We sell figurines, miniature bottles and small ornaments, and customers keep asking for something to show them in.
We want a curio shelf: an open-fronted display case with nine compartments, for a wall or a sideboard.

1. Compartments: one must take an object 150 mm wide and 140 mm high, four must take 70 x 130 mm, and four must take 115 x 100 mm. All need 75 mm of clear depth.
2. Overall size: at most 380 mm wide, 560 mm high and 100 mm deep.
3. Load: 10 N of ornaments on each shelf and on the case floor, all at once. Nothing may sag more than 0.5 mm when loaded.
4. Hanging: on two pan-head wall screws to ISO 7049, ST4.2 (head 8 mm across, 3.1 mm high), which the customer leaves with the heads 4 to 5 mm off the wall. It lifts on and off by hand, rests against the wall, and shows no hanging hardware from the front or sides. The hanging points together must stand a 250 N downward pull.
5. It must also stand free on a level sideboard.
6. Empty mass: at most 2.7 kg, so that it ships packed in the 3 kg parcel band.
7. Use: heated rooms, 35 to 65 % relative humidity all year. The front edges of the inner grid must stay within 1 mm of the front of the case.
8. Look: stained wood in a low sheen, with a red-brown case, darker partitions and background, and clean lines between the tones.
9. Volume: 500 a year, in batches. Works cost: at most 35 euros each, finished and ready to pack.

---

## What the nine compartments ask for

The objects sort themselves into two columns. Two 70 mm objects side by side need about the same width as the 150 mm one, so those five share a column of three rows. The four 115 mm objects stack in the other.

| Layout, at the largest size allowed | Result |
|---|---|
| Three by three, equal cells | (380 - 38 - 12) / 3 = 110 mm wide; the large object needs 150 |
| Two columns, four equal rows lined up across both | (560 - 38 - 18) / 4 = 126 mm high; the tall objects need 130 and 140 |
| Two columns with their own shelf heights | Fits with room to spare |

The third it is. I make the inside 305 x 470 mm, which leaves at least 11 mm beside and 13 mm above every object for fingers. The openings are:

- four at 130 x 113 mm on the right
- four at 81.5 x 149.5 mm on the left
- one at 169 x 159 mm on the left, between the narrow pairs.

Because the shelf heights differ, every inner joint is a T and nothing crosses. The nearest left and right shelves are 36.5 mm apart, centre to centre. That lets me groove both faces of the long divider. Two 2 mm grooves back to back would leave only 2 mm of a 6 mm sheet; staggered, they leave 4 mm. It also leaves the opposite face free for pinning each joint.

## How thick the shelves must be

The worst shelf is the upper left one: 169 mm span, 85 mm deep, with a groove across its middle. I treat it as a simple beam in MDF (E = 2,500 MPa) with 10 N at mid-span and no help from the back.

- 6 mm sheet: 10 x 169³ / (48 x 2,500 x 1,530) = 0.26 mm. The groove adds at most 0.07 mm.
- 4 mm sheet: 0.26 x (6/4)³ = 0.9 mm. Too much.

So the grid is 6 mm. Veneered MDF beats thin solid wood here: it stays flat, and its thickness holds to ±0.1 mm, which the grooves need.

## Hanging on hidden screws

| Option | Verdict |
|---|---|
| Hanger on the back panel | The load goes through a thin panel and its brads |
| Steel keyhole plates let into the sides | Work, but add bought parts, recesses and screws to a 35 euro case |
| Keyholes routed into the rear edges of the sides | Chosen: no added part, and the load enters solid wood |

The keyhole has a 9.5 mm entry, a 5 mm neck and a 9 mm undercut for the 8 mm head. The lip is 3.3 mm thick and the depth 9 mm, so heads from 3.3 to 5.9 mm off the wall fit. The case drops 15 mm onto the screws.

This settles the frame's thickness. Beside the keyhole the back panel's rebate takes 3 mm and the undercut 9 mm. A 12 mm board would have no wall left; a 19 mm board keeps 3.5 mm on each side. Elsewhere the rebate is 9.5 mm wide, to take brads, so it narrows near the top of each side and the back is stepped to match.

## Pine outside, not sheet

An MDF frame would be flat and cheap, but 2.75 dm³ at 0.75 kg/dm³ brings the case to about 3.0 kg. Pine at 0.5 keeps it near 2.35 kg and has long grain for the keyhole lips. Dressed 19 x 89 mm boards are a stock size, so nobody planes or rips the pine. Their width sets the depth of the case: 85 mm clear in front of a 4 mm back.

## Corners and load path

Top and bottom sit between full-height sides. With the bottom under the sides, a hung case would pull its dowels out lengthwise; between them, the dowels work in shear. Two 6 x 30 mm dowels locate each corner, and two nails hold it with the glue.

In the worst case the bottom takes all 60 N of ornaments and 6 N of grid at mid-span: 66 x 305³ / (48 x 9,000 x 50,900) = 0.09 mm.

The back is glued and bradded into the rebate on all four edges, which stops the frame racking. It lies flush with the rear, so nothing behind the case holds it off the wall.

## Joints that look butted

In the frame, the grid sits in 3 mm dadoes that run out at the front. Inside the grid, the housings are 2 mm deep and stop 6.9 mm short of each edge. The shelf ends are notched to cover them, so the front shows plain butt lines. All grooves are 6.2 mm wide, 0.2 mm over the sheet, for glue.

## Pieces, materials and processes

At 500 a year a router with stock cutters and a dowelling jig are enough; special tooling would not pay.

| Piece | Count | Material | Process | What it asks of the shape |
|---|---|---|---|---|
| Sides | 2 | Pine | Crosscut, routed, bored | Radiused rebate ends; keyhole entry wider than the undercutter |
| Top, bottom | 2 | Pine | Crosscut, routed, ends bored in the jig; top also bored for the strap's screw | Holes set out from inner face and front edge |
| Long divider | 1 | Veneered MDF | Routed from both faces | Staggered housings with round ends |
| Left shelves | 2 | Veneered MDF | Routed | Front and rear alike, so one piece serves both places |
| Right shelves | 3 | Veneered MDF | Routed | Equal spacing, one piece |
| Short dividers | 2 | Veneered MDF | Routed | Same end joints as the shelves |
| Back | 1 | 4 mm plywood | Routed | 0.3 mm clearance all round, rounded corners |

Bought: 8 fluted beech dowels, 8 corner nails 1.2 x 38 mm, 14 headless pins 0.6 x 15 mm and 16 back brads 1.2 x 16 mm. Packed loose with the case: a webbing strap and its 4 x 16 mm screw.

The pine lies in a room at 50 % relative humidity until it settles at about 9 % moisture, and only then is it routed and assembled.

The sheet for the grid is cut into strips 84 mm wide. Both long edges get 0.5 mm veneer, which makes 85 mm, before the pieces are routed. The left shelves need it front and rear, since either edge may face forward, and edging every strip alike leaves one width to cut.

Each piece is sprayed with tinted lacquer before assembly, with the glue faces masked. Spraying the finished case would mean masking nine compartments to keep the tones apart.

## Closing the frame round the grid

The case goes together face down on a flat bench, which sets all front edges flush.

1. Glue and pin a short divider to each left shelf.
2. Glue and pin the right shelves to the long divider, then the two left assemblies.
3. Push the bottom and top onto the divider ends.
4. Glue in the dowels and push on the sides. The dowels enter 9 mm before the shelves reach their dadoes, so they lead each side on.
5. Clamp square, nail the corners and fill the nail holes.
6. Glue and brad the back.

## Check against the brief

| Need | Verdict |
|---|---|
| 1. Compartments | Met: smallest of each kind 169 x 159, 81.5 x 149.5 and 130 x 113 mm; 85 mm deep |
| 2. Size | Met: 343 x 508 x 89 mm |
| 3. Load and sag | Met for centred loads when first applied: about 0.4 mm at the upper left shelf, with its own weight and half the bottom's sag included, since only one end of the shelf follows it. Creep takes MDF to about 3.25 times its first sag, past 1 mm here, but the short dividers hold the left shelves at mid-span. The right ones end at 0.263 x (130/169)³ x 3.25 = 0.39 mm, or 0.47 mm with the same additions. Loads on the front edge and creep over years are to be tested |
| 4. Hanging | Screw fit met. The lip has 0.7 to 1.7 mm of play under the heads, so the top can lean that far off the wall while the bottom rests on it. Strength to be tested: 125 N / (4.2 x 3.3 mm) = 9 MPa on each slot end, or 18 MPa if one screw takes it all, against roughly 35 MPa for pine along the grain |
| 5. Standing | Met on a level top |
| 6. Mass | Met: 2.75 x 0.5 + 0.78 x 0.75 + 0.63 x 0.6 = about 2.35 kg; the strap and its screw add under 0.05 kg to the parcel |
| 7. Flush front | To be tested: 89 mm of free pine moves about 1 mm over the year. The glued grid and back restrain it, but the step could all show at the front. The pine is conditioned to mid-range humidity before assembly, which halves the step to about 0.5 mm either way |
| 8. Look | Met but for the sheen: the tones are sprayed separately, and the grid's front edges are veneered, since bare MDF would take the lacquer darker and show no grain. The lacquer's gloss is not specified yet, and must be set low before release |
| 9. Volume and cost | Processes suit 500 a year; not costed, so the 35 euro limit stays open until material, bought parts and labour are added up, which the release needs. Stock boards and routed keyholes serve the cost; the edge veneer, 3.1 m a case, and the strap add to it |

One weak spot I don't accept, since a child could pull the case down: empty, it tips forward at about 11° and backward at a little over 8° (centre of mass 38 mm ahead of the rear bearing edge and 254 mm up), and sooner with ornaments high and at the rear. On a sideboard it is best near a wall. Each case therefore comes with a strap that ties its top to that wall. Its screw goes into a pilot hole 20 mm from the top's rear edge, and its other end is fixed to the wall just above the top, so that it pulls nearly level.

I size the strap for 250 N, the pull that the hanging points must stand. The screw has a 2.5 mm core and 14 mm of its length in the pine. As it tilts it presses on the wood with 250 / (0.41 x 2.5 x 14 mm) = 17 MPa, against roughly 30 MPa for pine. The customer picks the wall screw and anchor to suit the wall, as for hanging, and the leaflet gives the 250 N. The release waits for a test of the strap and its screw at that pull.

Weak spots I accept:
- The keyholes are 327 mm apart, which does not suit usual stud spacings, so at least one wall anchor is needed.
- Each lot of sheet must be gauged and the grooves cut to suit. In a 6.2 mm groove the thinnest sheet would have 0.3 mm of play, which is loose for wood glue and can show at the front of the dadoes.
- The filled corner nails leave small marks on the sides.
- The strap guards only once the customer fits it, which the leaflet asks for. On a hung case its 2.5 mm pilot hole stays open in the top.

design.py (build123d, millimetres) builds the pieces and their assembly, and ends with product, the parts list, where each made piece names the folder of its shop programs. Its other words: bodies: what moves as one, the first standing still; joins: how the copies of a body hold; order: each copy with the way it comes from, and how far; carries: the load of its use; yearly: how many are made in a year; spec: the ratings, loads, sizes and flows of such a product.

FILE: design.py
"""Curio shelf: a pine frame, a staggered veneered grid of nine compartments and a plywood back.

Boards are modelled lying flat: x along the grain, y from the front edge, z through the thickness.
"""
from build123d import *

WIDTH, HEIGHT, DEPTH = 343, 508, 89
BOARD = 19  # dressed 1 x 4 pine
SHEET = 6  # veneered MDF of the grid, calibrated to +-0.1; each lot is gauged, and the grooves follow this size
BACK = 4  # plywood of the back
EASE = 1  # radius on the frame's outer edges
INNER_W, INNER_H, INNER_D = WIDTH - 2 * BOARD, HEIGHT - 2 * BOARD, DEPTH - BACK

# Layout, from the middle of the front
RIGHT_BAY = 130
MIDDLE_ROW = 159
LEFT_BAY = INNER_W - RIGHT_BAY - SHEET
END_ROW = (INNER_H - MIDDLE_ROW) / 2 - SHEET
LONG_X = (LEFT_BAY - RIGHT_BAY) / 2
SHORT_X = (LEFT_BAY - INNER_W) / 2
LEFT_LEVELS = [s * (MIDDLE_ROW + SHEET) / 2 for s in (-1, 1)]
RIGHT_LEVELS = [i * (INNER_H + SHEET) / 4 for i in (-1, 0, 1)]

# Joints
FIT = 0.2  # room for glue across a groove
GLUE_LINE = 0.1  # on a groove's floor
GROOVE = SHEET + FIT
DADO = 3  # depth in the frame
HOUSING = 2  # depth in the grid
SEAT, TONGUE = DADO - GLUE_LINE, HOUSING - GLUE_LINE
LONG_L = INNER_H + 2 * SEAT
SETBACK = 10  # of the centres of a housing's round ends from the front and the rear edge
ROOT_R = 3  # routed inside corners
SHOULDER = SETBACK + ROOT_R

# Fluted dowels 6 x 30 (DIN 68150), two at each corner on the rail's centre line
DOWEL_D, DOWEL_L, DOWEL_HOLE, DOWEL_PITCH = 6, 30, 6.1, 64
DOWEL_IN_RAIL, DOWEL_IN_SIDE = 18, 13  # depths of the holes
DOWEL_Y = [(DEPTH + s * DOWEL_PITCH) / 2 for s in (-1, 1)]
DOWEL_Z = (HEIGHT - BOARD) / 2

# Pilot hole in the top for the 4 x 16 screw of the wall strap; both are packed loose
STRAP_HOLE, STRAP_HOLE_DEPTH, STRAP_Y = 2.5, 14, DEPTH - 20

# The back laps the frame all round
REBATE, KEY_LAP = 9.5, 3  # its lap, and its lap beside the keyholes
REBATE_END, REBATE_STEP = INNER_H / 2 + REBATE, 194  # heights above the middle; it narrows at the step
BACK_PLAY = 0.3

# Keyholes for 4 mm pan-head wall screws (ISO 7049 ST4.2, head 8 x 3.1) set 4 to 5 off the wall
KEY_Z, KEY_DROP = 209, 15
KEY_INSET = (BOARD - KEY_LAP) / 2  # from the outer face
KEY_ENTRY, KEY_NECK, KEY_HEAD = 9.5, 5, 9
KEY_LIP, KEY_DEPTH = 3.3, 9

# 18-gauge brads and 23-gauge headless pins
BRAD_D, BRAD_HEAD_D, BRAD_HEAD_H = 1.2, 1.9, 0.8
NAIL_L, BRAD_L = 38, 16
PIN_D, PIN_L = 0.6, 15
NAIL_PITCH = 40
NAIL_Y = [(DEPTH + s * NAIL_PITCH) / 2 for s in (-1, 1)]
NAIL_Z = HEIGHT / 2 - 10 * BRAD_D  # ten diameters from the side's end
SIDE_BRAD_PITCH, RAIL_BRAD_PITCH, BRADS_PER_EDGE = 110, 85, 4

FROM_FRONT = (Align.CENTER, Align.MIN, Align.MIN)


def recess():
    """Outline of the rebate in the rear of the frame; x runs up the case."""
    with BuildSketch() as outline:
        Rectangle(2 * REBATE_END, INNER_W + 2 * KEY_LAP)
        with Locations((REBATE_STEP, 0)):
            Rectangle(REBATE_END + REBATE_STEP, INNER_W + 2 * REBATE, align=(Align.MAX, Align.CENTER))
        fillet(outline.vertices(), ROOT_R)
    return outline.sketch


def housing():
    """Outline of a stopped housing across a piece of the grid, from its front edge."""
    with BuildSketch() as outline:
        with Locations((0, INNER_D / 2)):
            SlotCenterToCenter(INNER_D - 2 * SETBACK, GROOVE, rotation=90)
    return outline.sketch


def make_side(levels, top):
    """The inner face is up; top says which end, +x or -x, is the top of the case."""
    rear = Plane.XZ.offset(-DEPTH)
    with BuildPart() as side:
        Box(HEIGHT, DEPTH, BOARD, align=FROM_FRONT)
        fillet(side.edges().group_by(Axis.Z)[0], EASE)
        with Locations([(level, 0, BOARD - DADO) for level in levels]):
            Box(GROOVE, DEPTH, DADO, align=FROM_FRONT, mode=Mode.SUBTRACT)
        with Locations([(s * DOWEL_Z, y, BOARD) for s in (-1, 1) for y in DOWEL_Y]):  # dowel holes
            Hole(DOWEL_HOLE / 2, DOWEL_IN_SIDE)
        with BuildSketch(rear):  # rebate
            with Locations((0, WIDTH / 2)):
                add(recess(), rotation=0 if top > 0 else 180)
        extrude(amount=BACK, mode=Mode.SUBTRACT)
        slot = (top * (KEY_Z + KEY_DROP / 2), KEY_INSET)
        with BuildSketch(rear):  # keyhole
            with Locations((top * KEY_Z, KEY_INSET)):
                Circle(KEY_ENTRY / 2)
            with Locations(slot):
                SlotCenterToCenter(KEY_DROP, KEY_NECK)
        extrude(amount=KEY_DEPTH, mode=Mode.SUBTRACT)
        with BuildSketch(rear.offset(KEY_LIP)):  # undercut for the screw's head
            with Locations(slot):
                SlotCenterToCenter(KEY_DROP, KEY_HEAD)
        extrude(amount=KEY_DEPTH - KEY_LIP, mode=Mode.SUBTRACT)
    return side.part


def make_left_side():
    return make_side(LEFT_LEVELS, -1)


def make_right_side():
    return make_side(RIGHT_LEVELS, 1)


def make_rail(hand):
    """The inner face is up; hand says which end, +x or -x, is the right of the case."""
    with BuildPart() as rail:
        Box(INNER_W, DEPTH, BOARD, align=FROM_FRONT)
        fillet(rail.edges().group_by(Axis.Z)[0].filter_by(Axis.X), EASE)
        with Locations([(hand * x, 0, BOARD - DADO) for x in (SHORT_X, LONG_X)]):
            Box(GROOVE, DEPTH, DADO, align=FROM_FRONT, mode=Mode.SUBTRACT)
        with Locations((0, INNER_D, BOARD - REBATE)):  # rebate
            Box(INNER_W, BACK, REBATE, align=FROM_FRONT, mode=Mode.SUBTRACT)
        with Locations([Location((s * INNER_W / 2, y, BOARD / 2), (0, s * 90, 0)) for s in (-1, 1) for y in DOWEL_Y]):
            Hole(DOWEL_HOLE / 2, DOWEL_IN_RAIL)  # dowel holes
    return rail.part


def make_top():
    with BuildPart() as top:
        add(make_rail(-1))
        with Locations(Location((0, STRAP_Y, 0), (180, 0, 0))):  # from the outer face
            Hole(STRAP_HOLE / 2, STRAP_HOLE_DEPTH)
    return top.part


def make_bottom():
    return make_rail(1)


def make_long_divider():
    """The upper face takes the left shelves, the lower face the right ones."""
    with BuildPart() as divider:
        with BuildSketch():
            Rectangle(LONG_L, INNER_D, align=(Align.CENTER, Align.MIN))
        extrude(amount=SHEET / 2, both=True)
        for face, levels in ((1, LEFT_LEVELS), (-1, RIGHT_LEVELS)):
            with BuildSketch(Plane.XY.offset(face * SHEET / 2)):  # stopped housings
                with Locations([(level, 0) for level in levels]):
                    add(housing())
            extrude(amount=-face * HOUSING, mode=Mode.SUBTRACT)
    return divider.part


def make_shelf(bay):
    """x runs from the shoulders of the tongue into the frame's dado; front and rear are alike."""
    with BuildPart() as shelf:
        with BuildSketch():
            with Locations((-TONGUE, 0)):
                Rectangle(TONGUE + bay + SEAT, INNER_D, align=Align.MIN)
            with Locations((0, 0), (0, INNER_D)):  # notches at the ends of the housing
                RectangleRounded(SHOULDER, 2 * SHOULDER, ROOT_R, align=(Align.MAX, Align.CENTER), mode=Mode.SUBTRACT)
        extrude(amount=SHEET / 2, both=True)
    return shelf.part


def make_left_shelf():
    with BuildPart() as shelf:
        add(make_shelf(LEFT_BAY))
        with BuildSketch(Plane.XY.offset(SHEET / 2)):  # stopped housing for the short divider
            with Locations((LEFT_BAY / 2, 0)):
                add(housing())
        extrude(amount=-HOUSING, mode=Mode.SUBTRACT)
    return shelf.part


def make_right_shelf():
    return make_shelf(RIGHT_BAY)


def make_short_divider():
    return make_shelf(END_ROW)


def make_back():
    with BuildPart() as back:
        with BuildSketch():
            add(recess())
            offset(amount=-BACK_PLAY)
        extrude(amount=BACK)
    return back.part


def make_dowel():
    # The glue flutes are left off
    with BuildPart() as dowel:
        Cylinder(DOWEL_D / 2, DOWEL_L, align=(Align.CENTER, Align.CENTER, Align.MIN))
        chamfer(dowel.edges().filter_by(GeomType.CIRCLE), DOWEL_D / 6)
    return dowel.part


def make_nail(d, length, headed=True):
    """Driven flush at z = 0, with the point toward -z."""
    # Collated brads have a flattened shank and a T head, and are sunk and filled; drawn round
    hanging = (Align.CENTER, Align.CENTER, Align.MAX)
    with BuildPart() as nail:
        Cylinder(d / 2, length, align=hanging)
        chamfer(nail.edges().sort_by(Axis.Z)[0], d / 3)
        if headed:
            Cylinder(BRAD_HEAD_D / 2, BRAD_HEAD_H, align=hanging)
    return nail.part


if __name__ == "__main__":
    mid = Pos(0, 0, HEIGHT / 2)
    left_shelf, right_shelf, short_divider = make_left_shelf(), make_right_shelf(), make_short_divider()
    nail, brad, pin = make_nail(BRAD_D, NAIL_L), make_nail(BRAD_D, BRAD_L), make_nail(PIN_D, PIN_L, headed=False)
    dowel = make_dowel()
    rear = mid * Pos(0, DEPTH, 0) * Plane.ZX.location
    brad_places = [*GridLocations(SIDE_BRAD_PITCH, INNER_W + REBATE, BRADS_PER_EDGE, 2),
                   *GridLocations(INNER_H + REBATE, RAIL_BRAD_PITCH, 2, BRADS_PER_EDGE)]
    assembly = Compound(children=[
        Location((0, 0, 0)) * make_bottom(),  # Bottom-1
        Location((0, 0, HEIGHT), (0, 180, 0)) * make_top(),  # Top-1
        mid * Location((-WIDTH / 2, 0, 0), (0, 90, 0)) * make_left_side(),  # Left side-1
        mid * Location((WIDTH / 2, 0, 0), (0, -90, 0)) * make_right_side(),  # Right side-1
        mid * Location((LONG_X, 0, 0), (0, -90, 0)) * make_long_divider(),  # Long divider-1
        mid * Location((LONG_X - SHEET / 2, 0, LEFT_LEVELS[0]), (0, 180, 0)) * left_shelf,  # Left shelf-1
        mid * Location((LONG_X - SHEET / 2, INNER_D, LEFT_LEVELS[1]), (0, 0, 180)) * left_shelf,  # Left shelf-2
        *[mid * Location((LONG_X + SHEET / 2, 0, z)) * right_shelf for z in RIGHT_LEVELS],  # Right shelf
        *[mid * Location((SHORT_X, 0, s * (MIDDLE_ROW / 2 + SHEET)), (0, -s * 90, 0)) * short_divider
          for s in (-1, 1)],  # Short divider
        rear * Pos(0, 0, -BACK) * make_back(),  # Back-1
        *[mid * Location((s * (INNER_W / 2 - DOWEL_IN_RAIL), y, z), (0, s * 90, 0)) * dowel
          for s in (-1, 1) for z in (-DOWEL_Z, DOWEL_Z) for y in DOWEL_Y],  # Dowel
        *[mid * Location((s * WIDTH / 2, y, z), (0, s * 90, 0)) * nail
          for s in (-1, 1) for z in (-NAIL_Z, NAIL_Z) for y in NAIL_Y],  # Corner nail
        *[mid * Location((LONG_X + s * SHEET / 2, y, z), (0, s * 90, 0)) * pin
          for s, levels in ((1, LEFT_LEVELS), (-1, RIGHT_LEVELS)) for z in levels for y in NAIL_Y],  # Grid pin
        *[mid * Location((SHORT_X, y, s * MIDDLE_ROW / 2), (0, turn, 0)) * pin
          for s, turn in ((-1, 0), (1, 180)) for y in NAIL_Y],  # Grid pin
        *[rear * place * brad for place in brad_places],  # Back brad
    ])


def copies(name, first, last):
    return [f"{name}-{i}" for i in range(first, last + 1)]


def put(names, way, travel):
    return {"put": names, "from": way, "travel": travel}


LEFT, RIGHT, REAR, ABOVE, BELOW = [-1, 0, 0], [1, 0, 0], [0, 1, 0], [0, 0, 1], [0, 0, -1]
RAILS, SIDES = ["Bottom-1", "Top-1"], ["Left side-1", "Right side-1"]
LEFT_SHELVES, RIGHT_SHELVES, SHORTS = copies("Left shelf", 1, 2), copies("Right shelf", 1, 3), copies("Short divider", 1, 2)
SHELVES = LEFT_SHELVES + RIGHT_SHELVES
DOWELS = copies("Dowel", 1, 8)
GLUED = [
    *[(dowel, piece) for i, dowel in enumerate(DOWELS) for piece in (SIDES[i // 4], RAILS[i // 2 % 2])],
    *[(rail, piece) for rail in RAILS for piece in [*SIDES, "Long divider-1"]],
    *[(shelf, "Long divider-1") for shelf in SHELVES],
    *[(shelf, "Left side-1") for shelf in LEFT_SHELVES],
    *[(shelf, "Right side-1") for shelf in RIGHT_SHELVES],
    *zip(SHORTS, LEFT_SHELVES),
    *zip(SHORTS, RAILS),
    *[("Back-1", piece) for piece in [*RAILS, *SIDES, *SHELVES, *SHORTS, "Long divider-1"]],
]

product = {
    "name": "Curio shelf with nine staggered compartments",
    "yearly": 500,
    "pieces": {  # the finishes name the tones of the tinted lacquer, not the timbers
        "Left side": {"folder": "left_side", "material": "pine", "finish": "cherry"},
        "Right side": {"folder": "right_side", "material": "pine", "finish": "cherry"},
        "Top": {"folder": "top", "material": "pine", "finish": "cherry"},
        "Bottom": {"folder": "bottom", "material": "pine", "finish": "cherry"},
        # The grid is MDF with a veneer on both faces and both long edges, all within the sizes drawn
        "Long divider": {"folder": "long_divider", "material": "MDF", "finish": "walnut"},
        "Left shelf": {"folder": "left_shelf", "material": "MDF", "finish": "walnut"},
        "Right shelf": {"folder": "right_shelf", "material": "MDF", "finish": "walnut"},
        "Short divider": {"folder": "short_divider", "material": "MDF", "finish": "walnut"},
        "Back": {"folder": "back", "material": "plywood", "finish": "rosewood"},
        "Dowel": {"bought": f"fluted dowel {DOWEL_D} x {DOWEL_L}", "material": "beech", "finish": "beech"},
        "Corner nail": {"bought": f"brad nail {BRAD_D} x {NAIL_L}", "material": "steel", "finish": "zinc steel"},
        "Grid pin": {"bought": f"headless pin nail {PIN_D} x {PIN_L}", "material": "steel", "finish": "zinc steel"},
        "Back brad": {"bought": f"brad nail {BRAD_D} x {BRAD_L}", "material": "steel", "finish": "zinc steel"},
    },
    "bodies": {"case": RAILS + SIDES},
    "joins": [[a, b, "glue"] for a, b in GLUED],
    "order": [  # face down on a flat bench, which sets the grid's front edges flush with the frame
        {"group": "lower tee", "steps": [
            {"put": ["Left shelf-1"]},
            put(["Short divider-1"], BELOW, 20),
            put(copies("Grid pin", 11, 12), ABOVE, 20),
        ]},
        {"group": "upper tee", "steps": [
            {"put": ["Left shelf-2"]},
            put(["Short divider-2"], ABOVE, 20),
            put(copies("Grid pin", 13, 14), BELOW, 20),
        ]},
        {"put": ["Long divider-1"]},
        put(RIGHT_SHELVES, RIGHT, 20),  # these go first, while the pinner has the left face free
        put(copies("Grid pin", 5, 10), LEFT, 20),
        put(["@lower tee"], LEFT, 20),
        put(["@upper tee"], LEFT, 20),
        put(copies("Grid pin", 1, 4), RIGHT, 20),
        put(["Bottom-1"], BELOW, 20),  # the frame closes round the grid, one board at a time
        put(["Top-1"], ABOVE, 20),
        put(DOWELS[:4], LEFT, 25),
        put(DOWELS[4:], RIGHT, 25),
        put(["Left side-1"], LEFT, 20),  # the dowels lead each side on before its dadoes meet the shelves
        put(["Right side-1"], RIGHT, 20),
        put(copies("Corner nail", 1, 4), LEFT, 45),  # with the case in clamps
        put(copies("Corner nail", 5, 8), RIGHT, 45),
        put(["Back-1"], REAR, 20),
        put(copies("Back brad", 1, 4 * BRADS_PER_EDGE), REAR, 20),
    ],
    "carries": [{"on": [piece], "newtons": 10} for piece in [*SHELVES, "Bottom-1"]],
    "spec": {"size": [WIDTH, DEPTH, HEIGHT], "grams": 2350},
}
